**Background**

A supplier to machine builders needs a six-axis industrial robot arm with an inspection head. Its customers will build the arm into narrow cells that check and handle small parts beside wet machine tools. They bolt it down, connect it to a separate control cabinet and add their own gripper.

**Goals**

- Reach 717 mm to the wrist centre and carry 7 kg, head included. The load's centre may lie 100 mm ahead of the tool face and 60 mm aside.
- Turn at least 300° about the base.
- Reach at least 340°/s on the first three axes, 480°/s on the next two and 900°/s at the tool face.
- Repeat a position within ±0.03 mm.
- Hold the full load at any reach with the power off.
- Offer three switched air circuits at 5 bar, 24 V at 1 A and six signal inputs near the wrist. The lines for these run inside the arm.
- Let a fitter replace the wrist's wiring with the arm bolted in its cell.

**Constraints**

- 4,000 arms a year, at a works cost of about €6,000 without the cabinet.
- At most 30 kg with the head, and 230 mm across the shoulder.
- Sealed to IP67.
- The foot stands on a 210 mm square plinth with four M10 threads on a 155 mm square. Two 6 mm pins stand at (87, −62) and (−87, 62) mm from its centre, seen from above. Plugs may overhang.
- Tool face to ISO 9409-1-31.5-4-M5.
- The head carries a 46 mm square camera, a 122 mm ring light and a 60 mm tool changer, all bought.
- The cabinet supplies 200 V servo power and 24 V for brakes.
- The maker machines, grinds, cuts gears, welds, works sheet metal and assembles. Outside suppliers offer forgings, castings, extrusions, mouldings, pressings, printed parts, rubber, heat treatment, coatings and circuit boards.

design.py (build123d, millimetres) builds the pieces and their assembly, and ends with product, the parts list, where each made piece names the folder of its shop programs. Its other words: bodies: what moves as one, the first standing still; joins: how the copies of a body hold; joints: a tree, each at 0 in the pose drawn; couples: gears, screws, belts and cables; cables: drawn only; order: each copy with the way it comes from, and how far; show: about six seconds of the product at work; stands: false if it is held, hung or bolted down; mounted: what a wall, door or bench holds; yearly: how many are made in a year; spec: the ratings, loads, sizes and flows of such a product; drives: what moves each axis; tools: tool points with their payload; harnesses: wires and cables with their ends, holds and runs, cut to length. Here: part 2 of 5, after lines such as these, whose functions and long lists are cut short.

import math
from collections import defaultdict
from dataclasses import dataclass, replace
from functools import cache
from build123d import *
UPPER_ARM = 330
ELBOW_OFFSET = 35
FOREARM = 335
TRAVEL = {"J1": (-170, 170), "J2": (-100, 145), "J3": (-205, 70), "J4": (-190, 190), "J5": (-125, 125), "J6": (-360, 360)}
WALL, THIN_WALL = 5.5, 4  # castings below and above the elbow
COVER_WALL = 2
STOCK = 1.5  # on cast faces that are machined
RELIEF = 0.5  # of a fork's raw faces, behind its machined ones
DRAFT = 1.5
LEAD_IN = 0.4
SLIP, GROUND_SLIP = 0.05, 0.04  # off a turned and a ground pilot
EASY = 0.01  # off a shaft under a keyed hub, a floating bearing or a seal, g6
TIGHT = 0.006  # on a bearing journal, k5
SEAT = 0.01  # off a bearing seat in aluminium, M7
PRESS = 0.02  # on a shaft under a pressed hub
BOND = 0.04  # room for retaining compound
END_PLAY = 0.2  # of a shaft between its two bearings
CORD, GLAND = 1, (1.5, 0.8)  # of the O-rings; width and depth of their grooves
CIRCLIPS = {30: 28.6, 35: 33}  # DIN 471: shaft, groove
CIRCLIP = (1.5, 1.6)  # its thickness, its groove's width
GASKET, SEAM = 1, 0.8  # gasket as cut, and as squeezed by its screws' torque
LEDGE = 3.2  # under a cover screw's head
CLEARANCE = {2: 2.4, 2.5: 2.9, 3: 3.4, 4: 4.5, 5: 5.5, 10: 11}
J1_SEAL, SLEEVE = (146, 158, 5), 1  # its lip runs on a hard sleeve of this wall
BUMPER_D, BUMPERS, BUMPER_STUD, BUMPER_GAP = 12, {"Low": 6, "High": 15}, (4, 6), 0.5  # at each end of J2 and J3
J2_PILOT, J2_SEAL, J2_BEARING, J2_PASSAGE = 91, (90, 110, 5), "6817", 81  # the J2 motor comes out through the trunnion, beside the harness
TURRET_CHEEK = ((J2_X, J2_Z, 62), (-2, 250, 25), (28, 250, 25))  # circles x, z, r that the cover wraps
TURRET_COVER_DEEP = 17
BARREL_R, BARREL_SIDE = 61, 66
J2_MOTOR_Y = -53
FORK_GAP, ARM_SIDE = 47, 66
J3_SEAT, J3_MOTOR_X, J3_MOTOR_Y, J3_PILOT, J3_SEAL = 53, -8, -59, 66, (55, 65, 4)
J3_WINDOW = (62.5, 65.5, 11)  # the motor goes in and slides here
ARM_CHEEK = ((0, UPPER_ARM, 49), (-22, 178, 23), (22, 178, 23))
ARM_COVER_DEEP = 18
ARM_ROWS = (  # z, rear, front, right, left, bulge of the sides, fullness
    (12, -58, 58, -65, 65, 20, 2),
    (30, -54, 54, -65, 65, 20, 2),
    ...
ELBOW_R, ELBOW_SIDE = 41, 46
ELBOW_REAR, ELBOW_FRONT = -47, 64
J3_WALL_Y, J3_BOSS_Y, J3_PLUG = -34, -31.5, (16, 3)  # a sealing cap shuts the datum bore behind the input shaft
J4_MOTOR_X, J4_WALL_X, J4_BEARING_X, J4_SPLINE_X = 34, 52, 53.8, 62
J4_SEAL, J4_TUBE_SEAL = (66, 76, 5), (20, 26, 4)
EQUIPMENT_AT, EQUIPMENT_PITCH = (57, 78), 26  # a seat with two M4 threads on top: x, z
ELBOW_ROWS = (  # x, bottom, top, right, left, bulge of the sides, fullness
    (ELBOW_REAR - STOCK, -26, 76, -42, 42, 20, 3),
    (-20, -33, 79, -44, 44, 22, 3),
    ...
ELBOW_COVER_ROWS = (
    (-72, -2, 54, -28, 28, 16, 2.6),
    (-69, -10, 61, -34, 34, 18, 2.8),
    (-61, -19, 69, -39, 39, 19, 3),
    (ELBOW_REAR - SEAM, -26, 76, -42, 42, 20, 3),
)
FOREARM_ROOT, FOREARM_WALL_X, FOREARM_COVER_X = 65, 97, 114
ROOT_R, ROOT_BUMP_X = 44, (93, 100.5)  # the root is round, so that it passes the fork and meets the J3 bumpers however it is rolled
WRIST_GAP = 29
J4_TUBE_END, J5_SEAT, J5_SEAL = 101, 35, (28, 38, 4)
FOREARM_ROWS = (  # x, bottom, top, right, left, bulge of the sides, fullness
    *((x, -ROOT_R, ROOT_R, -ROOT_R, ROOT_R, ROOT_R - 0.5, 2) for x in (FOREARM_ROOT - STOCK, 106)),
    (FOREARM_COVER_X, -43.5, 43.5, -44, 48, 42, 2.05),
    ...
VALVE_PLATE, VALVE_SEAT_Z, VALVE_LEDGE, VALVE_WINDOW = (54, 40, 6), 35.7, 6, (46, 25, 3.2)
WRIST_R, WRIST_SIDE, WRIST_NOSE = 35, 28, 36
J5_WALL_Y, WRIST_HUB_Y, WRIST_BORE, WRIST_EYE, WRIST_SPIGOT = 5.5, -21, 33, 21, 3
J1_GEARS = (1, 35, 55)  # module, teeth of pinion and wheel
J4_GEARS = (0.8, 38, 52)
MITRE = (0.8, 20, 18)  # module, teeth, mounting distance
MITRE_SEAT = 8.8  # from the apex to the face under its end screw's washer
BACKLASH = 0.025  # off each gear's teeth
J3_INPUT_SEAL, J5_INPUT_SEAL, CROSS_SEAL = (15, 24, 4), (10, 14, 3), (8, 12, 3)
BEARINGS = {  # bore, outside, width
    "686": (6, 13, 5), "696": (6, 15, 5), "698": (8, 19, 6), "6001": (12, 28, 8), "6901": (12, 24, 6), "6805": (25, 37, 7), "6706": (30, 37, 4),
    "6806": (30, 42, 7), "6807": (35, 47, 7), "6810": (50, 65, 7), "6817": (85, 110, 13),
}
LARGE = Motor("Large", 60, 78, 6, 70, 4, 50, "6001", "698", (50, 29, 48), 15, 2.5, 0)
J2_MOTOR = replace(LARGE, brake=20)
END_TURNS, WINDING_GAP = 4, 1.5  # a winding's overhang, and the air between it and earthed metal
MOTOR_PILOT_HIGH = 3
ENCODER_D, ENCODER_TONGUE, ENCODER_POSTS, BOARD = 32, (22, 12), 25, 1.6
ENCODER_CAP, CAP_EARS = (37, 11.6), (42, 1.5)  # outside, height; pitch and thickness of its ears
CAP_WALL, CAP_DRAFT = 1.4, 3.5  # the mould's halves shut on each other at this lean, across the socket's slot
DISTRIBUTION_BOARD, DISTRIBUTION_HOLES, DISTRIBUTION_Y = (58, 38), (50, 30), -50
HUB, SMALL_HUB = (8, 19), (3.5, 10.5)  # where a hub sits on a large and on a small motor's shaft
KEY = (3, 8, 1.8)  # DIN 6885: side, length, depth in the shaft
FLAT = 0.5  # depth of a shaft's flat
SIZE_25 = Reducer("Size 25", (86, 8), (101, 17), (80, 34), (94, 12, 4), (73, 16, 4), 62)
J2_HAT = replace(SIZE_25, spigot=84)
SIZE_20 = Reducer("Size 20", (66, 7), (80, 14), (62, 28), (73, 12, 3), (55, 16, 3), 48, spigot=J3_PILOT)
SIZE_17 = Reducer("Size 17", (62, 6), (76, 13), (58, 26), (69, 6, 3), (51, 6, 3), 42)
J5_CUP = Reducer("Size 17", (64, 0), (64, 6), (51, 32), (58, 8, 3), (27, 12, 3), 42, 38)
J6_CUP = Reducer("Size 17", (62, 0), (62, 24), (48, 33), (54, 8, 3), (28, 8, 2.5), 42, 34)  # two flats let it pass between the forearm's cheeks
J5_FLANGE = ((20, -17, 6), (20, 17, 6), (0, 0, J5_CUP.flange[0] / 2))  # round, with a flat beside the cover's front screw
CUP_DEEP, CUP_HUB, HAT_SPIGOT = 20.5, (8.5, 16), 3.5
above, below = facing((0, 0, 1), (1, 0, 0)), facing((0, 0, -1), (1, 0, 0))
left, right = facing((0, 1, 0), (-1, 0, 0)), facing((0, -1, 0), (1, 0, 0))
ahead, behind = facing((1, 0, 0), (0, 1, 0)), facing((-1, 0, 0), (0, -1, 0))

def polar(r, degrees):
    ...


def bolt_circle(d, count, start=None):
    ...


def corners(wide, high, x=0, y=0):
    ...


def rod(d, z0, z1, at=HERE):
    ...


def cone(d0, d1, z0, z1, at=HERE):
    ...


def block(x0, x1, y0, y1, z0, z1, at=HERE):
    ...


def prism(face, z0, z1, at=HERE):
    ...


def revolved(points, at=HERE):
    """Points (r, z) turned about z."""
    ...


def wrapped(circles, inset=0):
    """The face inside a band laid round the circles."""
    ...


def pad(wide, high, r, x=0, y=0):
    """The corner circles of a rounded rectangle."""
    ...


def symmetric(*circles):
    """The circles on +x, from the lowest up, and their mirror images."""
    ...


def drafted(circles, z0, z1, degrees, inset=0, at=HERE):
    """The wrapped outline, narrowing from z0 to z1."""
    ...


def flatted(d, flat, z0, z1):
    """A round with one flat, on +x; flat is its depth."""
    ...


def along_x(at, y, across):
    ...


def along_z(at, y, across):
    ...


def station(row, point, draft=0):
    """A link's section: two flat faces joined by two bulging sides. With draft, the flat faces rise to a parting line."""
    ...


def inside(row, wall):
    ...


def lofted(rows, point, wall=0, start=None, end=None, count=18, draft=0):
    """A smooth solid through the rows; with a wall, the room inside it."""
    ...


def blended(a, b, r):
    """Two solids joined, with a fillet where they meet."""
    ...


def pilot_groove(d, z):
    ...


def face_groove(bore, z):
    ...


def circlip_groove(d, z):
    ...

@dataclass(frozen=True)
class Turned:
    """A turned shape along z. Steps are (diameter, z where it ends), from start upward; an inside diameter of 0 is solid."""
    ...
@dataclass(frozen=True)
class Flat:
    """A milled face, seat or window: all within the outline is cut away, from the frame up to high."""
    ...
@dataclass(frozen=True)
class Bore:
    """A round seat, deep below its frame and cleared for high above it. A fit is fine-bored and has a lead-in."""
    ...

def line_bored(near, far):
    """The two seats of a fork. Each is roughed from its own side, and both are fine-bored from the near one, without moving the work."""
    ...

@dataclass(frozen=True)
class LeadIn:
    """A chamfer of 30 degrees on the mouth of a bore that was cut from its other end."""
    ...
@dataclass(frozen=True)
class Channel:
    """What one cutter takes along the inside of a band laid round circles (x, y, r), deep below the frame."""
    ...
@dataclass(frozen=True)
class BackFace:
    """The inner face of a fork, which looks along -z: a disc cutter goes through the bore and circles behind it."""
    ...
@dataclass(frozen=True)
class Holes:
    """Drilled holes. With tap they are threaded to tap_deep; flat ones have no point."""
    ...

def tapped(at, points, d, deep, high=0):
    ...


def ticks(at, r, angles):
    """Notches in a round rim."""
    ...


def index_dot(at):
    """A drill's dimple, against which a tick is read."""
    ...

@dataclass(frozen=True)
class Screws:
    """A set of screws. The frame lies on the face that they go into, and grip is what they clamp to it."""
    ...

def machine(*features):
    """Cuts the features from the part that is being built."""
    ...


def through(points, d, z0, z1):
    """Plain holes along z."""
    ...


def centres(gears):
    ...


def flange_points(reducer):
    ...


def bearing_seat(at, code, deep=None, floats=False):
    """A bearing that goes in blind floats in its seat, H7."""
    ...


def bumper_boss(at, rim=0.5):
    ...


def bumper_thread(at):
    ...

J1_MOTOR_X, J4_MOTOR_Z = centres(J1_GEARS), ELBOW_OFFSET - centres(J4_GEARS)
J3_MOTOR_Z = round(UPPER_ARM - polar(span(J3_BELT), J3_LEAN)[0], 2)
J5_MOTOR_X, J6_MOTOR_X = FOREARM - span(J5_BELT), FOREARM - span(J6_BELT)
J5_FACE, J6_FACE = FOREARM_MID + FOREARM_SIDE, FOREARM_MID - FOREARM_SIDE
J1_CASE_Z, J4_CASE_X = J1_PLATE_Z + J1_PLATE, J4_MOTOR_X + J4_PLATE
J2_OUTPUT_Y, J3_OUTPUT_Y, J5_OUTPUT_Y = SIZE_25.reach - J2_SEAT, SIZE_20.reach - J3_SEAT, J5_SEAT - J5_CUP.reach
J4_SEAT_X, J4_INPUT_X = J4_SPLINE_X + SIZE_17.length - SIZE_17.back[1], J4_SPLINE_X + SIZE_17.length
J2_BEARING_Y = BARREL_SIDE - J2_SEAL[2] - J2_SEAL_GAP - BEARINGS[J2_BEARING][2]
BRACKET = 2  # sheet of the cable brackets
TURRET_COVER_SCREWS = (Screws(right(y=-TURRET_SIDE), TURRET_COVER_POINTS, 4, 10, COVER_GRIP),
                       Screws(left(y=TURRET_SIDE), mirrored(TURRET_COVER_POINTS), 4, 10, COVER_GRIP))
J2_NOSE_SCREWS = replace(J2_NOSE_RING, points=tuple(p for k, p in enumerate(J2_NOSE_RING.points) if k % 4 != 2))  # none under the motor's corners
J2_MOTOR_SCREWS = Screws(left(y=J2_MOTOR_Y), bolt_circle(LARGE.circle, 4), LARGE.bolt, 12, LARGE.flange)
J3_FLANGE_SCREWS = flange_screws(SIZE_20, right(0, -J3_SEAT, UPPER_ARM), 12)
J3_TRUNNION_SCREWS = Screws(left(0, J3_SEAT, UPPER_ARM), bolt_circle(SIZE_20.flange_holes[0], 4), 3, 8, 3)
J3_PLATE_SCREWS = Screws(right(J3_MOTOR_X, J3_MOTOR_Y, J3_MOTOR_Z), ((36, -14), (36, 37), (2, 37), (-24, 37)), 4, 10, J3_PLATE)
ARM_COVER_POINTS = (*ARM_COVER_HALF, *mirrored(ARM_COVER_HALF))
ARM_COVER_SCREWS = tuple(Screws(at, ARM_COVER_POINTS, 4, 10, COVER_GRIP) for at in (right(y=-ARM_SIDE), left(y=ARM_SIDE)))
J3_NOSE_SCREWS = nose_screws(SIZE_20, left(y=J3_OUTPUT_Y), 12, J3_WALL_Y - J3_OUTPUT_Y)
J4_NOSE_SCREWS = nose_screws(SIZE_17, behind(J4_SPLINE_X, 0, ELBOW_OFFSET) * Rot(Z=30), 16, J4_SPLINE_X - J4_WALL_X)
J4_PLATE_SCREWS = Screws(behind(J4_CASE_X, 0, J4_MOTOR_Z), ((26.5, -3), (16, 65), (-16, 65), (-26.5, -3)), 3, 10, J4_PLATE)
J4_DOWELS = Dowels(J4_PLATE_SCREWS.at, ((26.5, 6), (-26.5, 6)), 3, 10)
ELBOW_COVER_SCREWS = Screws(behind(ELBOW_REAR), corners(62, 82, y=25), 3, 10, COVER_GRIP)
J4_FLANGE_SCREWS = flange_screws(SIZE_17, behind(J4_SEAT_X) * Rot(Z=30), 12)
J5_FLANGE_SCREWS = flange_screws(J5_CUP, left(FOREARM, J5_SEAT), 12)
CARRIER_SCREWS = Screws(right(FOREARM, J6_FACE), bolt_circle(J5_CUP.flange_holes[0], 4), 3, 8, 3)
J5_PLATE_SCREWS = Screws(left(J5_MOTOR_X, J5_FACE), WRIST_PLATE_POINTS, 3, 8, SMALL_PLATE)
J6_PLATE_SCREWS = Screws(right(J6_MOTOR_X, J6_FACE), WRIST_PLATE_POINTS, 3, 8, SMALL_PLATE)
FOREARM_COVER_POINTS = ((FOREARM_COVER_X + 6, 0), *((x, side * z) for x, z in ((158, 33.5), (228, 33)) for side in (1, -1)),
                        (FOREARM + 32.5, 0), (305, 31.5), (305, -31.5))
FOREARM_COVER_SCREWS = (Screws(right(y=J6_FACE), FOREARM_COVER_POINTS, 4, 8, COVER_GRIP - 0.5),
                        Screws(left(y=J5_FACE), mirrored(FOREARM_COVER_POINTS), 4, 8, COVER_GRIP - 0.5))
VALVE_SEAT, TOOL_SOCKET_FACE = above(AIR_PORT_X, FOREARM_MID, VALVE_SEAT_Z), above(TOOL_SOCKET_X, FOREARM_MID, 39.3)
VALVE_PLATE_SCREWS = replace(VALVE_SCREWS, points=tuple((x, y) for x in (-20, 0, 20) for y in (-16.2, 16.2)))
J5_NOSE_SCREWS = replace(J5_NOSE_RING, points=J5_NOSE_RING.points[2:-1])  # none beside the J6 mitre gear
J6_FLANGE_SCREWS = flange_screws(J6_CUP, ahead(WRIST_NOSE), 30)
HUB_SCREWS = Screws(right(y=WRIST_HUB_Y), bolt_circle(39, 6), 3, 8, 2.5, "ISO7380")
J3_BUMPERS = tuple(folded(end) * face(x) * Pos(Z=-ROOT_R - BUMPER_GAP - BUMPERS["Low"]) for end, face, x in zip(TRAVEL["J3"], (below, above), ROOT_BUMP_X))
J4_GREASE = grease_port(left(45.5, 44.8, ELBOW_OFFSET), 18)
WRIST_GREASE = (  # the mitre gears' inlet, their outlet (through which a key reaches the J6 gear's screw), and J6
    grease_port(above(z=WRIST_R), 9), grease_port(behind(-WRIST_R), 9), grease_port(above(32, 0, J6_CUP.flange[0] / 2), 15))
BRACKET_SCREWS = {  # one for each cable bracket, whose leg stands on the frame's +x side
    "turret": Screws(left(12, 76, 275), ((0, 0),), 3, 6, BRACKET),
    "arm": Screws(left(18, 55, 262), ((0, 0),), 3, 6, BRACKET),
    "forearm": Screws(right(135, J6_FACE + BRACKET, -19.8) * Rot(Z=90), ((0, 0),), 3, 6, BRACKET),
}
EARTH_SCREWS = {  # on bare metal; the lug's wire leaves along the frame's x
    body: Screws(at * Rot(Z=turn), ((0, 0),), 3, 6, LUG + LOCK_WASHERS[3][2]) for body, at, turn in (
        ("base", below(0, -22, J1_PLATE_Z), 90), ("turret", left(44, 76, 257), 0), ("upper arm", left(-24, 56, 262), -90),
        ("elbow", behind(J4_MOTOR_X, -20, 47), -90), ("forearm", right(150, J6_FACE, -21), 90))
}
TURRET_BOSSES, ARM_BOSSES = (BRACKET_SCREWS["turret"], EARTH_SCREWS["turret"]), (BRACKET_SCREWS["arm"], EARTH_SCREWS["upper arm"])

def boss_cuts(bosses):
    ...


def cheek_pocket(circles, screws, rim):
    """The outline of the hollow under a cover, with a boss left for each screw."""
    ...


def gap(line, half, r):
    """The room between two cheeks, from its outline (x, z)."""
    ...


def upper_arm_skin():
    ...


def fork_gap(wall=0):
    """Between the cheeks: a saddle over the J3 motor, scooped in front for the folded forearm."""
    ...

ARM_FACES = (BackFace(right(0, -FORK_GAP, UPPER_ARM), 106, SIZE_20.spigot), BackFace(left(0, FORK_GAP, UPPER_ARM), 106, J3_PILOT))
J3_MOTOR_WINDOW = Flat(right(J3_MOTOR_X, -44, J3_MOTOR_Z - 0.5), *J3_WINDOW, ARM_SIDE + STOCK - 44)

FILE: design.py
@cache
def upper_arm_cores():
    floor, out = FORK_GAP + WALL, ARM_SIDE + 10
    pocket, bosses = cheek_pocket(ARM_CHEEK, ARM_COVER_POINTS, 4), [bumper_boss(seat) for seat in J3_BUMPERS]
    with BuildPart() as core:
        add(lofted(ARM_ROWS, along_z, WALL + 0.3, 20, 239, 16))
        add(rod(2 * (BARREL_R - WALL), -60, 60, right() * Rot(Z=-90)))
        add(block(-70, 70, J2_MOTOR_Y + STOCK, 54, -70, 400), mode=Mode.INTERSECT)
        add([fork_gap(THIN_WALL), rod(2 * BARREL_R - 2, 44, 60, left()), *bosses], mode=Mode.SUBTRACT)
        for face, seat in ((right, 46), (left, 22)):
            hollow = prism(pocket, floor, out, face()) - rod(100, 0, J3_SEAT + STOCK, face(z=UPPER_ARM))
            add(hollow - block(-60, 60, 140, J3_MOTOR_Z + seat, 0, STOCK - J3_MOTOR_Y, face()))
        add(prism(wrapped(pad(*J3_WINDOW), STOCK), 0, out - 44, J3_MOTOR_WINDOW.at))
        add(prism(wrapped(pad(62, 66, 9, y=J3_MOTOR_Z - 1)), 44, out, left()))  # the harness's window
        add([rod(16, -6, 1, screw.at) for screw in ARM_BOSSES], mode=Mode.SUBTRACT)
        add([rod(J2_SEAL[1] - 7, 40, out, left()), rod(45, 40, out, right())])
    return core.part, fork_gap() + rod(BUMPER_D + 0.6, 0, 8, J3_BUMPERS[1]) - bosses - [face.pad() for face in ARM_FACES]


# The two seats of a link look opposite ways. A datum bore is cut through with the first, and probed for the second.
ARM_DATUM = Bore(right(y=J2_OUTPUT_Y), LARGE.pilot, J2_MOTOR_Y - J2_OUTPUT_Y + 2, fit=True)
ARM_TOOLING = tapped(right(y=-BARREL_SIDE), bolt_circle(93, 2, 0), 5, 16.2)  # they hold the arm on its milled side for boring, and are then plugged
UPPER_ARM_CUTS = (
    *(feature for side, face, inner in zip((-1, 1), (right, left), ARM_FACES) for feature in (
        Flat(face(0, side * ARM_SIDE, 270), 130, 250, 10, STOCK), Flat(face(0, side * BARREL_SIDE), 140, 140, 10, STOCK),
        Bore(face(0, side * ARM_SIDE, UPPER_ARM), SIZE_20.flange[0] + 0.6, ARM_SIDE - J3_SEAT), inner)),
    *line_bored(*(Bore(screws.at, J3_PILOT, J3_SEAT - FORK_GAP + 2.5) for screws in (J3_TRUNNION_SCREWS, J3_FLANGE_SCREWS))),
    Bore(right(y=-BARREL_SIDE), SIZE_25.nose[0], BARREL_SIDE + J2_OUTPUT_Y, fit=True),
    ARM_DATUM, ARM_TOOLING,
    J3_MOTOR_WINDOW, Flat(J3_PLATE_SCREWS.at * Pos(5.5, 11.5), 74, 66, 4.5, STOCK),
    bearing_seat(left(y=BARREL_SIDE), J2_BEARING, BARREL_SIDE - J2_BEARING_Y), Bore(left(y=J2_BEARING_Y), J2_SEAL[1] - 4, 4),
    Bore(left(y=J2_MOTOR_Y + STOCK), 81, STOCK), LeadIn(left(y=J2_MOTOR_Y), LARGE.pilot), ticks(left(y=BARREL_SIDE), BARREL_R, range(165, 256, 15)),
    J2_NOSE_SCREWS.clear_from_behind(), J2_MOTOR_SCREWS.tapped(8), J3_FLANGE_SCREWS.tapped(6), J3_TRUNNION_SCREWS.tapped(6),
    J3_PLATE_SCREWS.tapped(J2_MOTOR_Y + STOCK - J3_MOTOR_Y), *(s.tapped() for s in ARM_COVER_SCREWS),
    *boss_cuts(ARM_BOSSES),
)
UPPER_ARM_HOLES = (*map(bumper_thread, J3_BUMPERS), index_dot(above(0, FORK_GAP + 3, UPPER_ARM + ARM_ROWS[-1][2])))


def make_upper_arm():
    with BuildPart() as arm:
        add(upper_arm_skin())
        add(upper_arm_cores(), mode=Mode.SUBTRACT)
        machine(*UPPER_ARM_CUTS, *UPPER_ARM_HOLES)
    return arm.part


# ================================================================ elbow
ELBOW_WINDOW = symmetric((18, -14.3, 8), (23.5, -1.5, 10.5), (26, 42, 8), (17, 64, 8))
EQUIPMENT_FACE = above(EQUIPMENT_AT[0], 0, EQUIPMENT_AT[1])


@cache
def elbow_skin():
    with BuildPart() as skin:
        near, far = (cone(2 * ELBOW_R + 2.5, 2 * ELBOW_R - 1, 0, 67, face() * Rot(Z=90)) for face in (right, left))
        add(blended(lofted(ELBOW_ROWS, along_x, count=12, draft=DRAFT), near + far, 4))
        add(block(-100, 100, -ELBOW_SIDE - STOCK, ELBOW_SIDE + STOCK, -100, 100), mode=Mode.INTERSECT)
        add(rod(J4_SEAL[0] + STOCK, 0, J4_SEAL[2] + 1 + STOCK, ahead(ELBOW_FRONT, 0, ELBOW_OFFSET)))  # under the seal's sleeve
    return skin.part


@cache
def elbow_cores():
    j4 = ahead(0, 0, ELBOW_OFFSET)
    with BuildPart() as core:
        add(lofted(ELBOW_ROWS, along_x, THIN_WALL, ELBOW_REAR + 10, J4_WALL_X - 1, 8))
        add([rod(61, -J3_WALL_Y - STOCK, 60, right()), rod(70, -J3_WALL_Y, 60, right()), rod(72, 33, 60, left())], mode=Mode.SUBTRACT)
        add(rod(10, -16, 0, J4_GREASE.at), mode=Mode.SUBTRACT)
        add(prism(wrapped(((0, 0, 21), (0, centres(J4_GEARS), 32.5))), -20, STOCK, J4_PLATE_SCREWS.at), mode=Mode.SUBTRACT)  # gear case
        add(prism(wrapped(pad(61, 18, 4.5, y=1.5)), -20, STOCK, J4_PLATE_SCREWS.at), mode=Mode.SUBTRACT)
        add([rod(9, -20, STOCK, J4_PLATE_SCREWS.at * Pos(*p)) for p in J4_PLATE_SCREWS.points[1:3]], mode=Mode.SUBTRACT)
        add(prism(wrapped(ELBOW_WINDOW), -14, 12, behind(ELBOW_REAR)))
        add([rod(58, J3_WALL_Y + STOCK, ELBOW_SIDE + 10, left()), rod(54, 30, J4_WALL_X - STOCK, j4), rod(35, 30, 80, j4), rod(54, J4_SPLINE_X + STOCK, 80, j4)])
        add(rod(32, 30, J4_WALL_X - 4, ahead(0, 0, J4_MOTOR_Z)))
        add(rod(33, J3_WALL_Y, J3_BOSS_Y + STOCK, left()), mode=Mode.SUBTRACT)
    return (core.part,)


ELBOW_DATUM = Bore(right(y=J3_OUTPUT_Y + 4), J3_PLUG[0], J3_BOSS_Y - J3_OUTPUT_Y - 2, fit=True)
ELBOW_CUTS = (
    Flat(right(y=-ELBOW_SIDE), 110, 110, 10, STOCK), Bore(right(y=-ELBOW_SIDE), SIZE_20.nose[0], ELBOW_SIDE + J3_OUTPUT_Y, fit=True),
    bearing_seat(right(y=J3_OUTPUT_Y), "698", 4, floats=True), ELBOW_DATUM,
    Flat(left(y=ELBOW_SIDE), 110, 110, 10, STOCK), bearing_seat(left(y=ELBOW_SIDE), "6810", J3_SEAL[2] + 7),
    Bore(left(y=ELBOW_SIDE - 7), 62, ELBOW_SIDE - 7 - J3_BOSS_Y), Channel(left(y=J3_BOSS_Y), ((0, 0, 31),), 16, J3_BOSS_Y - J3_WALL_Y),
    LeadIn(left(y=J3_BOSS_Y), J3_PLUG[0]), J3_NOSE_SCREWS.clear_from_behind(), J4_GREASE, index_dot(left(0, 43.2, 54)),
    Flat(ahead(ELBOW_FRONT + 6, 0, ELBOW_OFFSET), 120, 120, 10, STOCK), Flat(ahead(ELBOW_FRONT, 0, ELBOW_OFFSET), 120, 120, 40, 7, J4_SEAL[0] - 2 * SLEEVE, 6),
    Bore(ahead(ELBOW_FRONT + 6, 0, ELBOW_OFFSET), SIZE_17.nose[0], ELBOW_FRONT + 6 - J4_SPLINE_X, fit=True),
    bearing_seat(ahead(J4_SPLINE_X, 0, ELBOW_OFFSET), "6806", J4_SPLINE_X - J4_BEARING_X), Bore(ahead(J4_BEARING_X, 0, ELBOW_OFFSET), 38.5, 4),
    ticks(ahead(ELBOW_FRONT, 0, ELBOW_OFFSET), EQUIPMENT_AT[1] - ELBOW_OFFSET, [90]),
    Flat(behind(ELBOW_REAR, 0, 25), 110, 130, 10, STOCK), Flat(behind(J4_CASE_X, 0, 56), 46, 30, 10.5, STOCK),
    Flat(behind(J4_CASE_X, 0, 10), 62, 46, 10.5, STOCK), Bore(behind(J4_CASE_X - STOCK, 0, ELBOW_OFFSET), 66, STOCK),
    Bore(behind(J4_CASE_X - STOCK, 0, J4_MOTOR_Z), 42.4, STOCK),
    Bore(behind(J4_CASE_X, 0, ELBOW_OFFSET), 57.2, J4_WALL_X - J4_CASE_X), Bore(behind(J4_CASE_X, 0, J4_MOTOR_Z), 35, 11),
    J4_NOSE_SCREWS.clear_from_behind(), J4_PLATE_SCREWS.tapped(), J4_DOWELS.holes(), ELBOW_COVER_SCREWS.tapped(),
    Flat(EQUIPMENT_FACE * Pos(2), 18, 64, 4.5, 2), tapped(EQUIPMENT_FACE, bolt_circle(EQUIPMENT_PITCH, 2), 4, 8),
)


def make_elbow():
    with BuildPart() as elbow:
        add(elbow_skin())
        add(elbow_cores(), mode=Mode.SUBTRACT)
        machine(*ELBOW_CUTS)
    return elbow.part


# ================================================================ forearm
@cache
def forearm_shape(wall=0):
    """The forearm with its covers on: the loft, and its last section turned about J5."""
    section = Face(station(inside(FOREARM_ROWS[-1], wall), along_x))
    half = section.split(Plane.XY, Keep.TOP)
    return lofted(FOREARM_ROWS, along_x, wall, count=44) + Solid.revolve(half, 180, Axis((FOREARM, 0, 0), (0, 1, 0)))


@cache
def forearm_skin():
    start = FOREARM_COVER_X + STOCK
    return forearm_shape() - [block(start, 400, J5_FACE + STOCK, 70, -60, 60), block(start, 400, -70, J6_FACE - STOCK, -60, 60)]


def wrist_gap(wall=0):
    """Between the forearm's cheeks: two slopes that the wrist folds back to."""
    tip = FOREARM - WRIST_R - 5 - wall
    line = [(tip, 5), (tip - 32, 50), (FOREARM + 45, 50), (FOREARM + 45, -50), (tip - 32, -50), (tip, -5)]
    hollows = [rod(J6_CUP.flange[0] + 3 + 2 * wall, 20, 95, at) & block(-18 - wall, 18 + wall, -50, 50, 0, 95, at)  # for the J6 reducer
               for at in (Pos(FOREARM, 0) * Rot(Y=end) * ahead() for end in TRAVEL["J5"])]
    return gap(line, WRIST_GAP + RELIEF + wall, 3) + [hollow & block(0, 400, -50, 50, -48, 48) for hollow in hollows]


FOREARM_FACES = tuple(BackFace(face(FOREARM, side * WRIST_GAP), 78, J5_CUP.nose[0]) for side, face in ((1, left), (-1, right)))


@cache
def forearm_cores():
    with BuildPart() as core:
        add(lofted(FOREARM_ROWS, along_x, THIN_WALL, FOREARM_WALL_X, 292, 32))
        add(block(0, 400, J6_FACE + 9, J5_FACE - 9, -60, 60), mode=Mode.INTERSECT)
        add([prism(wrapped(symmetric((18, -17, 7), (22, 0, 8), (18, 17, 7))), -10, 10, s.at) for s in (J5_PLATE_SCREWS, J6_PLATE_SCREWS)])  # the motors' windows
        add(prism(wrapped(((212, 18, 9), (165, 18, 9), (130, 17, 5), (130, -17, 5), (165, -18, 9), (212, -18, 9))), -10, 10, right(y=J5_FACE)))
        add(prism(wrapped(pad(31, 36, 6)), -10, 10, right(140.5, J6_FACE, 4)))
        add(prism(wrapped(((14, 15, 9), (-18, 15, 9), (-27, 10, 7), (-18, -15, 9), (14, -15, 9))), -10, 10, right(J5_MOTOR_X, J6_FACE)))  # round the J5 encoder and its plug
        add([wrist_gap(THIN_WALL), block(-14, 12, -12, 12, -6.3, 3, TOOL_SOCKET_FACE), rod(39, 90, J4_TUBE_END, ahead())], mode=Mode.SUBTRACT)
        add(block(-40, 31, -24, 24, -VALVE_LEDGE, 8, VALVE_SEAT), mode=Mode.SUBTRACT)
        add(prism(wrapped(pad(*VALVE_WINDOW), STOCK), -VALVE_LEDGE - 1, 16, VALVE_SEAT))
        add([rod(72, 50, J4_SEAT_X - STOCK, ahead()), rod(58, 50, J4_INPUT_X - STOCK, ahead()), rod(16, 50, J4_TUBE_END + 2, ahead())])
    return core.part, wrist_gap() - [face.pad() for face in FOREARM_FACES]


FOREARM_COVER_SEATS = tuple(Flat(face(FOREARM_COVER_X + 140, y), 280, 120, 10, 14) for face, y in ((left, J5_FACE), (right, J6_FACE)))
VALVE_PLATE_SEAT, TOOL_SOCKET_SEAT = Flat(VALVE_SEAT, VALVE_PLATE[0] + 0.6, VALVE_PLATE[1] + 0.6, 4.3, 9), Bore(TOOL_SOCKET_FACE * Pos(Z=3), 24, 3)
FOREARM_CUTS = (
    *FOREARM_COVER_SEATS,
    Channel(left(FOREARM, J5_FACE) * Rot(Z=180), tuple((x, y, r + 0.3) for x, y, r in J5_FLANGE), 10, J5_FACE - J5_SEAT),
    *line_bored(*(Bore(screws.at, J5_CUP.nose[0], 8.5, high=J5_FACE - J5_SEAT) for screws in (CARRIER_SCREWS, J5_FLANGE_SCREWS))), *FOREARM_FACES,
    J5_FLANGE_SCREWS.tapped(), CARRIER_SCREWS.tapped(), replace(J5_PLATE_SCREWS.tapped(), deep=6.6, tap_deep=5.8), J6_PLATE_SCREWS.tapped(),
    *(replace(screws, points=screws.points[:-3]).tapped() for screws in FOREARM_COVER_SCREWS),
    *(replace(screws, points=screws.points[-3:]).tapped(abs(y) - WRIST_GAP)  # through the cheeks, outside the sealed room
      for screws, y in zip(FOREARM_COVER_SCREWS, (J6_FACE, J5_FACE))),
    Flat(BRACKET_SCREWS["forearm"].at * Pos(2.5), 16, 19, 2.5, BRACKET), BRACKET_SCREWS["forearm"].tapped(7), EARTH_SCREWS["forearm"].tapped(9),
    Flat(behind(FOREARM_ROOT), 110, 110, 10, STOCK), Bore(behind(FOREARM_ROOT), J4_SEAL[1], J4_SEAT_X - FOREARM_ROOT, fit=True),
    Bore(behind(J4_SEAT_X), SIZE_17.back[0] + 0.6, SIZE_17.back[1] + 0.2), bearing_seat(behind(J4_INPUT_X + 0.2), "6805", 4.8, floats=True),
    Bore(behind(J4_INPUT_X + 5), 33, 2), Bore(behind(J4_INPUT_X + 7), J4_TUBE_SEAL[0], 7, fit=True), J4_FLANGE_SCREWS.tapped(),
    ticks(behind(FOREARM_ROOT), ROOT_R, (75, 90, 105)),
    VALVE_PLATE_SEAT, Flat(VALVE_SEAT * Pos(Z=-VALVE_LEDGE - 0.5), *VALVE_WINDOW, VALVE_LEDGE + 0.5),
    VALVE_PLATE_SCREWS.tapped(VALVE_LEDGE),
    TOOL_SOCKET_SEAT, tapped(TOOL_SOCKET_FACE, ((0, 0),), 16, 9.5), index_dot(above(FOREARM, -WRIST_GAP - 2.5, FOREARM_ROWS[-1][2])),
)


def make_forearm():
    with BuildPart() as forearm:
        add(forearm_skin())
        add(forearm_cores(), mode=Mode.SUBTRACT)
        machine(*FOREARM_CUTS)
    return forearm.part


# ================================================================ wrist
@cache
def wrist_skin():
    side = WRIST_SIDE + STOCK
    barrel, nose = rod(2 * WRIST_R, -45, 45, right() * Rot(Z=180)), rod(J6_CUP.flange[0], 0, WRIST_NOSE + WRIST_SPIGOT + STOCK, ahead())
    return blended(barrel, nose, 4) & block(-60, 60, -side, side, -60, 60)


@cache
def wrist_cores():
    out = WRIST_SIDE + 10
    gear_room = rod(30, STOCK - J5_WALL_Y, out, right()) + (rod(59, STOCK - J5_WALL_Y, 10, right()) & block(-35, 13, -20, 20, -35, 35))
    return gear_room, rod(49, J5_OUTPUT_Y + 3, out, left()), rod(33, 30 + STOCK, WRIST_NOSE + 14, ahead())


WRIST_DATUM = Bore(left(y=J5_OUTPUT_Y), WRIST_EYE, J5_OUTPUT_Y - J5_WALL_Y + 2, fit=True)  # it also clears the J6 mitre gear

WRIST_CUTS = (
    Flat(left(y=WRIST_SIDE), 90, 90, 10, STOCK), Bore(left(y=WRIST_SIDE), J5_CUP.passage, WRIST_SIDE - J5_OUTPUT_Y - 1.4),
    Bore(left(y=J5_OUTPUT_Y + 1.4), J5_CUP.output, 1.4, fit=True), WRIST_DATUM,
    Flat(right(y=-WRIST_SIDE), 90, 90, 10, STOCK), Bore(right(y=-WRIST_SIDE), 46, WRIST_SIDE + WRIST_HUB_Y),
    Bore(right(y=WRIST_HUB_Y), WRIST_BORE, J5_WALL_Y - WRIST_HUB_Y, fit=True), J5_NOSE_SCREWS.clear_from_behind(), HUB_SCREWS.tapped(),
    ticks(right(y=-WRIST_SIDE), WRIST_R, range(60, 301, 15)),
    Flat(ahead(WRIST_NOSE + WRIST_SPIGOT), 76, 76, 10, STOCK), Flat(ahead(WRIST_NOSE), 76, 76, 30, WRIST_SPIGOT + 1, J6_CUP.bore - SLIP, WRIST_SPIGOT),
    Bore(ahead(WRIST_NOSE + WRIST_SPIGOT), 36, WRIST_NOSE + WRIST_SPIGOT - 30), Bore(ahead(30), 15, 5),
    bearing_seat(ahead(25), "686", 25 - MITRE[2]), Holes(ahead(MITRE[2]), ((0, 0),), 10.5, 6),
    J6_FLANGE_SCREWS.tapped(), *WRIST_GREASE,
)


def make_wrist():
    with BuildPart() as wrist:
        add(wrist_skin())
        add(wrist_cores(), mode=Mode.SUBTRACT)
        machine(*WRIST_CUTS)
    return wrist.part


# ================================================================ covers: z from the joint face outward
def footprint(shape):
    return shape.faces().filter_by(Plane.XY).sort_by(Axis.Z)[0]


def notched(outside, room, points, d, ledge=LEDGE):
    """A cover's outside, room and screw recesses. Each recess opens toward the rim, and has a wall behind it."""
    rim, deep, bosses, recesses = footprint(outside).outer_wire(), outside.bounding_box().max.Z + 1, [], []
    for p in map(Vector, points):
        far = p + (rim.closest_points(p)[0] - p).normalized() * 12
        notch = ((p.X, p.Y, d + 0.1), (far.X, far.Y, d + 3))
        bosses.append(drafted(notch, 0, deep, -3.5, -1.5))
        recesses += [cone(CLEARANCE[d], CLEARANCE[d] + 0.4, 0, ledge, Pos(p)), drafted(notch, ledge, deep, -3.5)]
    return outside, room - bosses, recesses


def dome(circles, deep, wall=0):
    shape = drafted(circles, 0, deep - wall, 10, wall)
    return shape.fillet(14 - wall, shape.faces().sort_by(Axis.Z)[-1].edges())


@cache
def cheek_cover_shapes(circles, points, deep):
    return notched(dome(circles, deep), dome(circles, deep, COVER_WALL), points, 4)


def turret_cover_shapes(side):
    circles = TURRET_CHEEK if side == "right" else tuple((-x, z, r) for x, z, r in reversed(TURRET_CHEEK))
    return cheek_cover_shapes(circles, TURRET_COVER_SCREWS[side == "left"].points, TURRET_COVER_DEEP)


def arm_cover_shapes():
    return cheek_cover_shapes(ARM_CHEEK, ARM_COVER_POINTS, ARM_COVER_DEEP)


@cache
def forearm_cover_shapes():
    into = right(y=J6_FACE - SEAM).inverse()
    start = FOREARM_COVER_X + 0.5
    outside = (into * forearm_shape()) & drafted(pad(300, 120, 5, x=start + 150), 0, 20, 3)
    room = (into * forearm_shape(COVER_WALL)) & drafted(pad(300, 120, 5, x=start + 150), 0, 20, 3, COVER_WALL)
    return notched(outside, room, FOREARM_COVER_POINTS, 4, LEDGE - 0.5)


@cache
def elbow_cover_shapes():
    into, points = behind(ELBOW_REAR - SEAM).inverse(), ELBOW_COVER_SCREWS.points
    outside = Solid.make_loft([station(row, along_x, DRAFT) for row in ELBOW_COVER_ROWS])
    rows = [(row[0] + shift, *row[1:]) for row, shift in zip(ELBOW_COVER_ROWS, (COVER_WALL, 1.4, 0.6, 0))]
    room = Solid.make_loft([station(inside(row, wall), along_x) for row, wall in zip(rows, (1, 1.5, 2, 2.2))])
    return notched(into * outside, into * room, points, 3)


def cover(outside, room, recesses):
    with BuildPart() as shell:
        add(outside)
        add(room, mode=Mode.SUBTRACT)
        add(recesses, mode=Mode.SUBTRACT)
    return shell.part


def make_right_turret_cover():
    return cover(*turret_cover_shapes("right"))


def make_left_turret_cover():
    return cover(*turret_cover_shapes("left"))


def make_arm_cover():
    return cover(*arm_cover_shapes())


def make_elbow_cover():
    return cover(*elbow_cover_shapes())


def make_forearm_cover():
    return cover(*forearm_cover_shapes())


# ================================================================ standard parts
def turned(shape, *features):
    with BuildPart() as part:
        add(shape.solid())
        machine(*features)
    return part.part


def hexagon(flats):
    return Face(Wire.make_polygon(bolt_circle(flats / math.cos(math.pi / 6), 6)))


def make_screw(kind, d, length):
    head, high, key = {
        "ISO4762": {2: (3.8, 2, 1.5), 2.5: (4.5, 2.5, 2), 3: (5.5, 3, 2.5), 4: (7, 4, 3), 5: (8.5, 5, 4)},
        "ISO7380": {3: (5.7, 1.65, 2), 4: (7.6, 2.2, 2.5)},
        "ISO4026": {3: (3, 0, 1.5), 4: (4, 0, 2), 5: (5, 0, 2.5)},
    }[kind][d]
    crown = {"ISO4762": [(0.5, 0), (0.5, 0.9), (0.45, 1)], "ISO7380": [(0.5, 0), (0.5, 0.15), (0.42, 0.62), (0.25, 1)], "ISO4026": []}[kind]
    with BuildPart() as screw:
        add(revolved([(0, -length), (0.38 * d, -length), (d / 2, 0.12 * d - length), (d / 2, 0), *((r * head, z * high) for r, z in crown), (0, high)]))
        add(prism(hexagon(key), high - 0.6 * key, high), mode=Mode.SUBTRACT)
    return screw.part


def make_hexagon_screw(d, length):
    with BuildPart() as screw:
        add([Turned(-length, ((d, 1),), edge=0.3).solid(), prism(hexagon(5.5), 0, 2)])
    return screw.part


def make_o_ring(bore):
    with BuildPart() as ring:
        Torus((bore + CORD) / 2, CORD / 2)
    return ring.part


def make_laid_ring(gland, cord):
    """An O-ring as it lies on the floor of its channel."""
    path = Pos(Z=cord / 2 - gland.deep) * wrapped(gland.circles, gland.wide / 2).outer_wire()
    with BuildPart() as ring:
        with BuildSketch(Plane(path @ 0, z_dir=path % 0)):
            Circle(cord / 2)
        sweep(path=path)
    return ring.part


def make_sealing_cap(d, wide):
    return turned(Turned(0, ((d, wide),), ((d - 2, wide - 1), (0, wide)), 0.2))


def make_circlip(d):
    half, eyes = CIRCLIP[0] / 2, [polar(CIRCLIPS[d] / 2 + 2.6, a) for a in (-13, 13)]
    with BuildPart() as clip:
        add([rod(CIRCLIPS[d] + 5.4, -half, half, Pos(-0.8, 0)), *(rod(5, -half, half, Pos(*eye)) for eye in eyes)])
        add([rod(CIRCLIPS[d], -half, half), block(0, d, -2, 2, -half, half)], mode=Mode.SUBTRACT)
        machine(through(eyes, 2, -half, half))
    return clip.part


def make_wear_sleeve(seal, long):
    return turned(Turned(0, ((seal[0], long),), ((seal[0] - 2 * SLEEVE - 3 * PRESS, long),)))


def make_bumper(size):
    """A urethane pad on a stud."""
    with BuildPart() as bumper:
        add(rod(BUMPER_D, 0, BUMPERS[size]))
        fillet(bumper.edges().sort_by(Axis.Z)[-1], 1)
        add(rod(BUMPER_STUD[0], -BUMPER_STUD[1], 0))
    return bumper.part


def make_ring(bore, outside, wide, edge=0.2):
    return turned(Turned(0, ((outside, wide),), ((bore, wide),), edge))


def ball_row(code, play=0):
    """Where a bearing's rings meet."""
    bore, outside, wide = BEARINGS[code]
    land, track = (bore + part * (outside - bore) + 2 * play for part in (0.32, 0.7))
    balls = ((land, 0.3 * wide - play), (track, 0.7 * wide + play)) if bore > 25 else ()
    return *balls, (land, wide)


def make_inner_ring(code):
    bore, _, wide = BEARINGS[code]
    return turned(Turned(0, ball_row(code), ((bore, wide),), 0.2))


def make_outer_ring(code):
    _, outside, wide = BEARINGS[code]
    return turned(Turned(0, ((outside, wide),), ball_row(code, 0.05), 0.2))


def make_lip_seal(shaft, bore, wide):
    lip, case, t = shaft / 2, bore / 2, min(1, (bore - shaft) / 6)
    with BuildPart() as seal:
        add(revolved([(lip + 0.4, 0), (case, 0), (case, wide), (case - t, wide), (case - t, 1), (lip + 1.4 * t, 1), (lip + 1.2 * t, wide - 0.3),
                      (lip, wide - 0.3), (lip, wide - 1)]))
    return seal.part


def make_pin(d, length):
    return turned(Turned(0, ((d, length),), edge=0.2))


def key_slot(d, z):
    """The key's seat on +x of a shaft, about height z."""
    return Flat(ahead(d / 2 - KEY[2], 0, z), KEY[0], KEY[1], KEY[0] / 2 - 0.01, KEY[0])


def make_key():
    with BuildPart() as key:
        add(key_slot(10, 0).solids())
    return key.part


def keyway(z0, z1):
    return block(0, 6.4, -KEY[0] / 2, KEY[0] / 2, z0, z1)


def shaft_flat(d, z0, z1, deep=FLAT):
    return Flat(ahead(d / 2 - deep, 0, (z0 + z1) / 2), d / 2 + 8, z1 - z0, 3.2, deep + 0.2)


# ================================================================ servo motors
def housing_shape(m):
    """The stator's stack lies on a shoulder. The front bearing slides in with the rotor, and is bonded."""
    bores = (m.stator[0], m.stack_start), (m.stator[0] - 2, m.floor), (BEARINGS[m.front][1] + BOND / 2, -1), (m.seal[1], MOTOR_PILOT_HIGH)
    return Turned(m.body_end, ((m.body, -m.flange), (m.corner, 0), (m.pilot - SLIP, MOTOR_PILOT_HIGH)), bores, groove=pilot_groove(m.pilot, 0.7))


def shield_shape(m):
    """The rear bearing floats in it."""
    _, outside, wide = BEARINGS[m.rear]
    top = m.shield_top
    return Turned(m.shield_end, ((m.body, m.body_end), (m.stator[0] - SLIP, top)), ((outside - 3, top - wide - END_PLAY), (outside + SEAT, top)))


def motor_shaft_shape(m):
    front, rear = BEARINGS[m.front][0], BEARINGS[m.rear][0]
    tip = ((front + TIGHT, HUB[0]), (10 - EASY, HUB[1] - 0.5)) if m.large else ((front + TIGHT, SMALL_HUB[0]), (6 - EASY, SMALL_HUB[1] - 0.2))
    steps = (rear + TIGHT, m.shield_top), (rear + 2, m.stator_end), (m.rotor_bore - BOND, m.stack_start), (m.rotor_bore + 2, m.floor - 1.5), (front + 3, m.floor)
    return Turned(m.brake_end - 1.5, (*steps, *tip), edge=0.3)


def tie_screws(m):
    """Through the brake's steel body and the end shield."""
    return Screws(below(z=m.body_end) * Rot(Z=-m.clock), bolt_circle((m.body + m.stator[0]) / 2, 3), m.screw, 30 if m is J2_MOTOR else 25, m.body_end - m.brake_end)


def encoder_cap_screws(m):
    return Screws(below(z=m.brake_end) * Rot(Z=-m.clock), bolt_circle(CAP_EARS[0], 2), 2, 4, CAP_EARS[1])


END_WASHERS = {4: (4.3, 14, 1.5), 3: (3.2, 9, 0.8)}


def end_screw(at, d):
    """In a shaft's end: its washer holds a hub, which stands a little past that end, against the shoulder."""
    return Screws(at, ((0, 0),), d, 2 * d, {4: 2, 3: 1}[d], "ISO7380")


def motor_end_screw(m):
    return end_screw(above(z=motor_shaft_shape(m).end), m.bolt)


def encoder_screws(m):
    return Screws(below(z=m.board) * Rot(Z=-m.clock), bolt_circle(ENCODER_POSTS, 2), 2, 5, BOARD)


def mount_screws(m, length):
    return Screws(below(), bolt_circle(m.circle, 4), m.bolt, length, m.flange)


def power_socket(m):
    """The mouth of the stator's socket, z outward."""
    return Rot(Z=m.clock) * ahead(m.body / 2 + 3, 0, m.stator_end + 4.5)


def brake_socket(m):
    return Rot(Z=m.clock) * ahead(m.body / 2 + 1, 0, m.shield_end - 7)


def brake_discs(m):
    """Where the friction disc, or the pack of two, begins and ends."""
    return m.brake_end + 4, m.brake_end + (11.5 if m is J2_MOTOR else 6.5)


def housing_cuts(m):
    slot = Flat(Rot(Z=m.clock) * below(m.body / 2 - 2, 0, m.stator_end + 9.5), 16, 10, 3.5, m.stator_end + 9.5 - m.body_end)
    sides = [Flat(Rot(Z=a) * above(m.side / 2 + 9, 0, -m.flange - 0.5), 18, m.side + 10, 8.5, m.flange + 0.5) for a in range(0, 360, 90)]
    return *sides, through(bolt_circle(m.circle, 4), CLEARANCE[m.bolt], -m.flange, 0), slot, tie_screws(m).tapped()


def shield_cuts(m):
    return [replace(tie_screws(m), grip=m.body_end - m.shield_end).clear()]


def motor_shaft_cuts(m):
    drive = key_slot(10, sum(HUB) / 2 - 0.2) if m.large else shaft_flat(6, SMALL_HUB[0], 14)
    return drive, shaft_flat(BEARINGS[m.rear][0], m.brake_end - 4, brake_discs(m)[1] + 0.5, m.brake_flat)


def make_motor_housing(m):
    return turned(housing_shape(m), *housing_cuts(m))


def make_end_shield(m):
    return turned(shield_shape(m), *shield_cuts(m))


def make_motor_shaft(m):
    return turned(motor_shaft_shape(m), *motor_shaft_cuts(m), motor_end_screw(m).tapped())


def make_stator(m):
    outside, bore, _ = m.stator
    socket, turns = power_socket(m), outside - 2 - 2 * WINDING_GAP
    with BuildPart() as stator:
        add(Turned(m.stator_end, ((turns, m.stack_end), (outside - BOND, m.stack_start), (turns, m.stator_start)),
                   ((bore + 2, m.stack_end), (bore, m.stack_start), (bore + 2, m.stator_start)), 0.1).solid())
        add(block(-4.5, 4.5, -4.5, 4.5, -11, 0, socket))
        add(block(-3.55, 3.55, -3.55, 3.55, -6.1, 0, socket), mode=Mode.SUBTRACT)
    return stator.part


def make_rotor(m):
    return turned(Turned(m.stack_end, ((m.stator[1] - 1, m.stack_start),), ((m.rotor_bore, m.stack_start),), 0.3))


def make_brake(m):
    socket, board, cap = brake_socket(m), encoder_screws(m), encoder_cap_screws(m)
    low, high = brake_discs(m)
    with BuildPart() as brake:
        add(Turned(m.brake_end, ((m.body, m.shield_end),), ((13, low), (m.body - 9, high), (13, m.shield_end))).solid())
        add([rod(4.5, -6, 0, board.at * Pos(*p)) for p in board.points])
        add(block(-4, 4, -3.2, 3.2, -5, 0, socket))
        add(block(-3, 3, -2.35, 2.35, -4.6, 0, socket), mode=Mode.SUBTRACT)
        machine(tie_screws(m).clear(), board.tapped(), Holes(cap.at, cap.points, cap.d, 3.5, flat=True))
    return brake.part


def make_brake_disc(m):
    low, high = brake_discs(m)
    with BuildPart() as disc:
        add([rod(m.body - 10, low + 0.1, high - 0.1), rod(12, m.brake_end, high)])
        add(flatted(BEARINGS[m.rear][0] + 0.05, m.brake_flat, m.brake_end, m.shield_end), mode=Mode.SUBTRACT)
    return disc.part


def cap_shapes():
    """The encoder cap's outside, its room with the slot for the socket, and its screw holes; z from the brake's back."""
    (d, high), (pitch, ear) = ENCODER_CAP, CAP_EARS
    taper = 2 * math.tan(math.radians(CAP_DRAFT))
    outside, room = (cone(rim, rim - taper * top, 0, top) for rim, top in ((d, high), (d - 2 * CAP_WALL, high - CAP_WALL)))
    outside, room = (cup.fillet(r, [cup.edges().sort_by(Axis.Z)[-1]]) for cup, r in ((outside, 1 + CAP_WALL), (room, 1)))
    slot = drafted(pad(12, 14, 1, d / 2), 0, 8, 1.5)
    return outside + drafted(pad(5.6, pitch + 5.2, 2.6), 0, ear, 2), room + slot, through(bolt_circle(pitch, 2), CLEARANCE[2], 0, ear).solids()


def make_encoder_cap():
    return cover(*cap_shapes())


def make_encoder_board():
    with BuildPart() as board:
        with BuildSketch():
            Circle(ENCODER_D / 2)
            Rectangle(*ENCODER_TONGUE, align=(Align.MIN, Align.CENTER))
        extrude(amount=BOARD)
        machine(through(bolt_circle(ENCODER_POSTS, 2), 2.2, 0, BOARD))
    return board.part


def make_distribution_board():
    with BuildPart() as board:
        with BuildSketch():
            Rectangle(*DISTRIBUTION_BOARD)
        extrude(amount=BOARD)
        machine(through(corners(*DISTRIBUTION_HOLES), 3.2, 0, BOARD))
    return board.part


# ================================================================ strain-wave reducers
def flange_holes(r):
    return through(flange_points(r), CLEARANCE[r.flange_holes[2]], r.back[1], r.flange[1])


def nose_threads(r):
    circle, count, d = r.nose_holes
    return Holes(above(z=r.length), bolt_circle(circle, count), d, 2 * d + 2, flat=True)


def cap_screws(r):
    if r is J5_CUP:
        return Screws(below(), bolt_circle(47.5, 4), 2, 5, 1.2)
    return Screws(below(), bolt_circle((r.back[0] + r.wave) / 2 + 3.5, 6), 3, 6, 2, "ISO7380")


def cap_threads(r):
    return Holes(below(), cap_screws(r).points, cap_screws(r).d, 5, flat=True)


def spigot_groove(r):
    return face_groove(r.spigot, r.flange[1])


def cap_groove(r):
    """In a hat's back, round the pilot of its cap."""
    return face_groove(r.wave + 4, GLAND[1])


HATS = {  # each hat-type unit, with the O-ring's groove between its flexspline and the casting
    "J1": (SIZE_25, pilot_groove(SIZE_25.back[0], 5.5)), "J2": (J2_HAT, spigot_groove(J2_HAT)),
    "J3": (SIZE_20, spigot_groove(SIZE_20)), "J4": (SIZE_17, pilot_groove(SIZE_17.flange[0], 9)),
}
J5_HOUSING_GROOVE, J5_OUTPUT_GROOVE = pilot_groove(J5_CUP.nose[0], 9), face_groove(33, J5_CUP.length)
J6_HOUSING_GROOVE = pilot_groove(J6_CUP.bore + 2 * GLAND[1], 0.7)  # in its bore


def nose_groove(r):
    return pilot_groove(r.nose[0], r.length - 3)


def race(r, z):
    """The crossed rollers' vee, going up."""
    return [(r, z - 2), (r + 2, z), (r, z + 2)]


def make_flexspline(r, groove):
    """The hat, with the outer ring of the crossed-roller bearing."""
    (back, z1), (flange, z2), wave, bore = r.back, r.flange, r.wave / 2, r.nose[0] / 2 + 0.05
    back, flange = (back - SLIP) / 2, (flange - SLIP) / 2
    with BuildPart() as hat:
        add(revolved([(back, 0), (back, z1), (flange, z1), (flange, z2), (bore, z2), *race(bore, (z1 + z2) / 2)[::-1], (bore, z1), (wave + 2, z1),
                      (wave + 2, 2), (wave + 0.65, 2), (wave + 0.65, r.length - 1.5), (wave + 0.05, r.length - 1.5), (wave + 0.05, 1.4),
                      (wave + 2, 1.4), (wave + 2, 0)]))
        machine(flange_holes(r), cap_threads(r), groove)
        if r.spigot:
            add(Turned(z2 - 2, ((r.spigot - GROUND_SLIP, z2 + HAT_SPIGOT),), ((2 * bore, z2 + HAT_SPIGOT),)).solid())
            machine(cap_groove(r))
    return hat.part


def make_circular_spline(r):
    """The rigid ring, with the inner ring of the crossed-roller bearing."""
    nose, low = (r.nose[0] - SLIP) / 2, r.back[1] + 0.5
    with BuildPart() as ring:
        add(revolved([(r.wave / 2 + 0.7, low), (nose, low), *race(nose, (r.back[1] + r.flange[1]) / 2), (nose, r.length), (r.wave / 2 + 0.7, r.length)]))
        machine(nose_threads(r), nose_groove(r))
    return ring.part


def make_cup_housing(r, *features):
    """The rigid ring, with the outer ring of the sealed crossed-roller bearing."""
    bore, body, front = r.output / 2 + 0.05, (r.nose[0] - SLIP) / 2, r.length - 2
    with BuildPart() as housing:
        add([prism(wrapped(J5_FLANGE), 0, r.grip) if r is J5_CUP else rod(r.flange[0], 0, r.grip) & block(-WRIST_SIDE, WRIST_SIDE, -40, 40, 0, r.grip),
             rod(2 * body, r.grip, front)])
        add(revolved([(0, 0), (r.bore / 2 + 0.3, 0), (r.bore / 2, 0.3), (r.bore / 2, r.bottom + 0.9), (bore, r.bottom + 0.9), *race(bore, r.length - 5.5),
                      (bore, front), (0, front)]), mode=Mode.SUBTRACT)
        machine(flange_holes(r), *features)
    return housing.part


def make_cup_output(r, *grooves):
    rim, wave, seat, floor = (r.output - SLIP) / 2, r.wave / 2, (BEARINGS["686"][1] + SEAT) / 2, r.bearing + BEARINGS["686"][2]
    with BuildPart() as cup:
        add(revolved([(wave + 0.05, r.mouth), (wave + 0.65, r.mouth), (wave + 0.65, r.bottom + 0.6), (rim, r.bottom + 0.6), *race(rim, r.length - 5.5), (rim, r.length),
                      (0, r.length), (0, floor + 0.4), (5, floor + 0.4), (5, floor), (seat, floor), (seat, r.bottom), (wave + 0.05, r.bottom)]))
        machine(nose_threads(r), *grooves)
    return cup.part


def make_wave_generator(r, bore, hub, cam):
    """The cam in its thin bearing; hub and cam are (from, to). A bore of 10 has a keyway, the others a flat."""
    with BuildPart() as generator:
        add([rod(r.wave, *cam), rod(bore + 5.5, *hub)])
        if hub[0] > cam[0]:  # dished, round the input seal
            add(rod(r.wave / 2 + 6, cam[1], hub[0] + 3))
            add(rod(r.wave / 2, cam[0], hub[0]), mode=Mode.SUBTRACT)
        add([rod(bore, *hub), keyway(*hub)] if bore == 10 else flatted(bore, FLAT - 0.02, *hub), mode=Mode.SUBTRACT)
        add([cone(bore + 2 * LEAD_IN, bore - 1.2, 0, 1, at) for at in (above(z=hub[0]), below(z=hub[1]))], mode=Mode.SUBTRACT)
    return generator.part


# ================================================================ gears, shafts and pulleys
def flank_angle(module, teeth, r):
    """Half a tooth's width at radius r, in degrees: a 20 degree involute."""
    pressure, pitch_r = math.radians(20), module * teeth / 2
    roll = math.acos(min(1, pitch_r * math.cos(pressure) / r))
    return math.degrees((math.pi * module / 2 - BACKLASH) / (2 * pitch_r) + math.tan(pressure) - pressure - math.tan(roll) + roll)


def tooth_gaps(module, teeth, z0, z1):
    radii = [module * (teeth / 2 + rise) for rise in (-1.25, -0.1, 1.2)]
    near = [polar(r, flank_angle(module, teeth, r)) for r in radii]
    far = [polar(r, 360 / teeth - flank_angle(module, teeth, r)) for r in radii]
    gap = Face(Wire([Edge.make_three_point_arc(*near), Edge.make_line(near[2], far[2]), Edge.make_three_point_arc(*far), Edge.make_line(far[0], near[0])]))
    return [prism(gap, z0, z1, Rot(Z=360 * k / teeth)) for k in range(teeth)]


def tip(module, teeth):
    return module * (teeth + 2)


J1_PINION = Turned(HUB[0], ((tip(*J1_GEARS[:2]), HUB[1]),), ((10, HUB[1]),))
J1_SHAFT = Turned(-25.5, ((tip(*J1_GEARS[::2]), -15.5), (38, -7), (35 + TIGHT, 5), (34.8, 16), (33 + PRESS, 34 - END_PLAY), (30 + TIGHT, 38)), ((26, 38),),
                  groove=circlip_groove(35, 0))
J4_PINION = Turned(SMALL_HUB[0], ((14, 8), (tip(*J4_GEARS[:2]), 13.5)), ((6, SMALL_HUB[1]), (10.5, 13.5)))
J4_SHOULDER = J4_INPUT_X - J4_BEARING_X
J4_SHAFT = Turned(-5, ((25 + TIGHT, 2 + END_PLAY), (26.8, 15), (27 + PRESS, 24), (30 + TIGHT, J4_SHOULDER), (33, 40.5), (tip(*J4_GEARS[::2]), 46)), ((21, 46),),
                  groove=circlip_groove(30, J4_SHOULDER - BEARINGS["6806"][2] - CIRCLIP[1]))
J3_SHAFT = Turned(-10.5, ((10 - EASY, -0.5), (12 + TIGHT, 5.5), (J3_INPUT_SEAL[0] - EASY, 14), (13 + PRESS, 25), (10.5, 26 - END_PLAY), (8 + TIGHT, 32)), edge=0.3)
J5_END, J6_END = (((8 + PRESS, CUP_HUB[1]), (7.8, r.bearing - END_PLAY), (6 + TIGHT, r.bearing + 5)) for r in (J5_CUP, J6_CUP))
J5_SHAFT = Turned(-7.3, ((6 - EASY, -0.5), (6 + TIGHT, 4.5), (8, 5), (J5_INPUT_SEAL[0] - EASY, CUP_HUB[0]), *J5_END), edge=0.3)
J6_SHAFT = Turned(MITRE_SEAT + 0.2 - WRIST_NOSE, ((6 - EASY, MITRE[2] + 5 - WRIST_NOSE), (8, 5), (10, CUP_HUB[0]), *J6_END), edge=0.3)
CROSS_PULLEY = SMALL_HUB[0] - J6_FACE
CROSS_COLLAR = (MITRE[2] + BEARINGS["686"][2], CROSS_PULLEY - BEARINGS["696"][2])  # the seal runs on it; gear and pulley clamp a bearing to each of its ends
CROSS_SHAFT = Turned(MITRE_SEAT + 0.2, ((6 - EASY, CROSS_COLLAR[0]), (CROSS_SEAL[0] - EASY, CROSS_COLLAR[1]), (6 - EASY, SMALL_HUB[1] - 0.2 - J6_FACE)), edge=0.3)
J5_FLAT, J6_FLAT = (shaft_flat(8, CUP_HUB[0], r.bearing + 2) for r in (J5_CUP, J6_CUP))  # open toward the end that the wave generator goes on from
SHAFT_CUTS = {
    J1_SHAFT: (shaft_flat(33, 16, 34),), J4_SHAFT: (shaft_flat(27, 1, 24),),
    J3_SHAFT: (key_slot(10, -5.5), shaft_flat(13, 14, 25.5)), J5_SHAFT: (shaft_flat(6, -11, -0.5), J5_FLAT),
    J6_SHAFT: (shaft_flat(6, J6_SHAFT.start - 2, MITRE[2] - WRIST_NOSE), J6_FLAT),
    CROSS_SHAFT: (shaft_flat(6, 6, MITRE[2]), shaft_flat(6, CROSS_PULLEY, 48)),
}
END_SCREWS = {J3_SHAFT: end_screw(below(z=J3_SHAFT.start), 4), J5_SHAFT: end_screw(below(z=J5_SHAFT.start), 3), CROSS_SHAFT: end_screw(above(z=CROSS_SHAFT.end), 3)}
MITRE_WASHER = (3.2, 7, 0.5)  # ISO 7089
MITRE_SCREWS = {shaft: replace(end_screw(below(z=shaft.start), 3), grip=MITRE_WASHER[2] + 0.2) for shaft in (J6_SHAFT, CROSS_SHAFT)}
J4_PINION_SCREW = tapped(ahead(7, 0, 5.8), ((0, 0),), 3, 5.5)


def make_j1_pinion():
    with BuildPart() as pinion:
        add(J1_PINION.solid())
        add([*tooth_gaps(*J1_GEARS[:2], *HUB), keyway(*HUB)], mode=Mode.SUBTRACT)
    return pinion.part


def make_j1_gear_shaft():
    with BuildPart() as shaft:
        add(J1_SHAFT.solid())
        add(tooth_gaps(*J1_GEARS[::2], J1_SHAFT.start, J1_SHAFT.outside[0][1]), mode=Mode.SUBTRACT)
        machine(*SHAFT_CUTS[J1_SHAFT])
    return shaft.part


def make_j4_pinion():
    with BuildPart() as pinion:
        add(J4_PINION.solid())
        add(tooth_gaps(*J4_GEARS[:2], J4_PINION.outside[0][1], J4_PINION.end), mode=Mode.SUBTRACT)
        machine(J4_PINION_SCREW)
    return pinion.part


def make_j4_gear_shaft():
    with BuildPart() as shaft:
        add(J4_SHAFT.solid())
        add(tooth_gaps(*J4_GEARS[::2], J4_SHAFT.outside[-2][1], J4_SHAFT.end), mode=Mode.SUBTRACT)
        machine(*SHAFT_CUTS[J4_SHAFT])
    return shaft.part


def make_shaft(shape):
    return turned(shape, *SHAFT_CUTS[shape], *(screws[shape].tapped() for screws in (END_SCREWS, MITRE_SCREWS) if shape in screws))
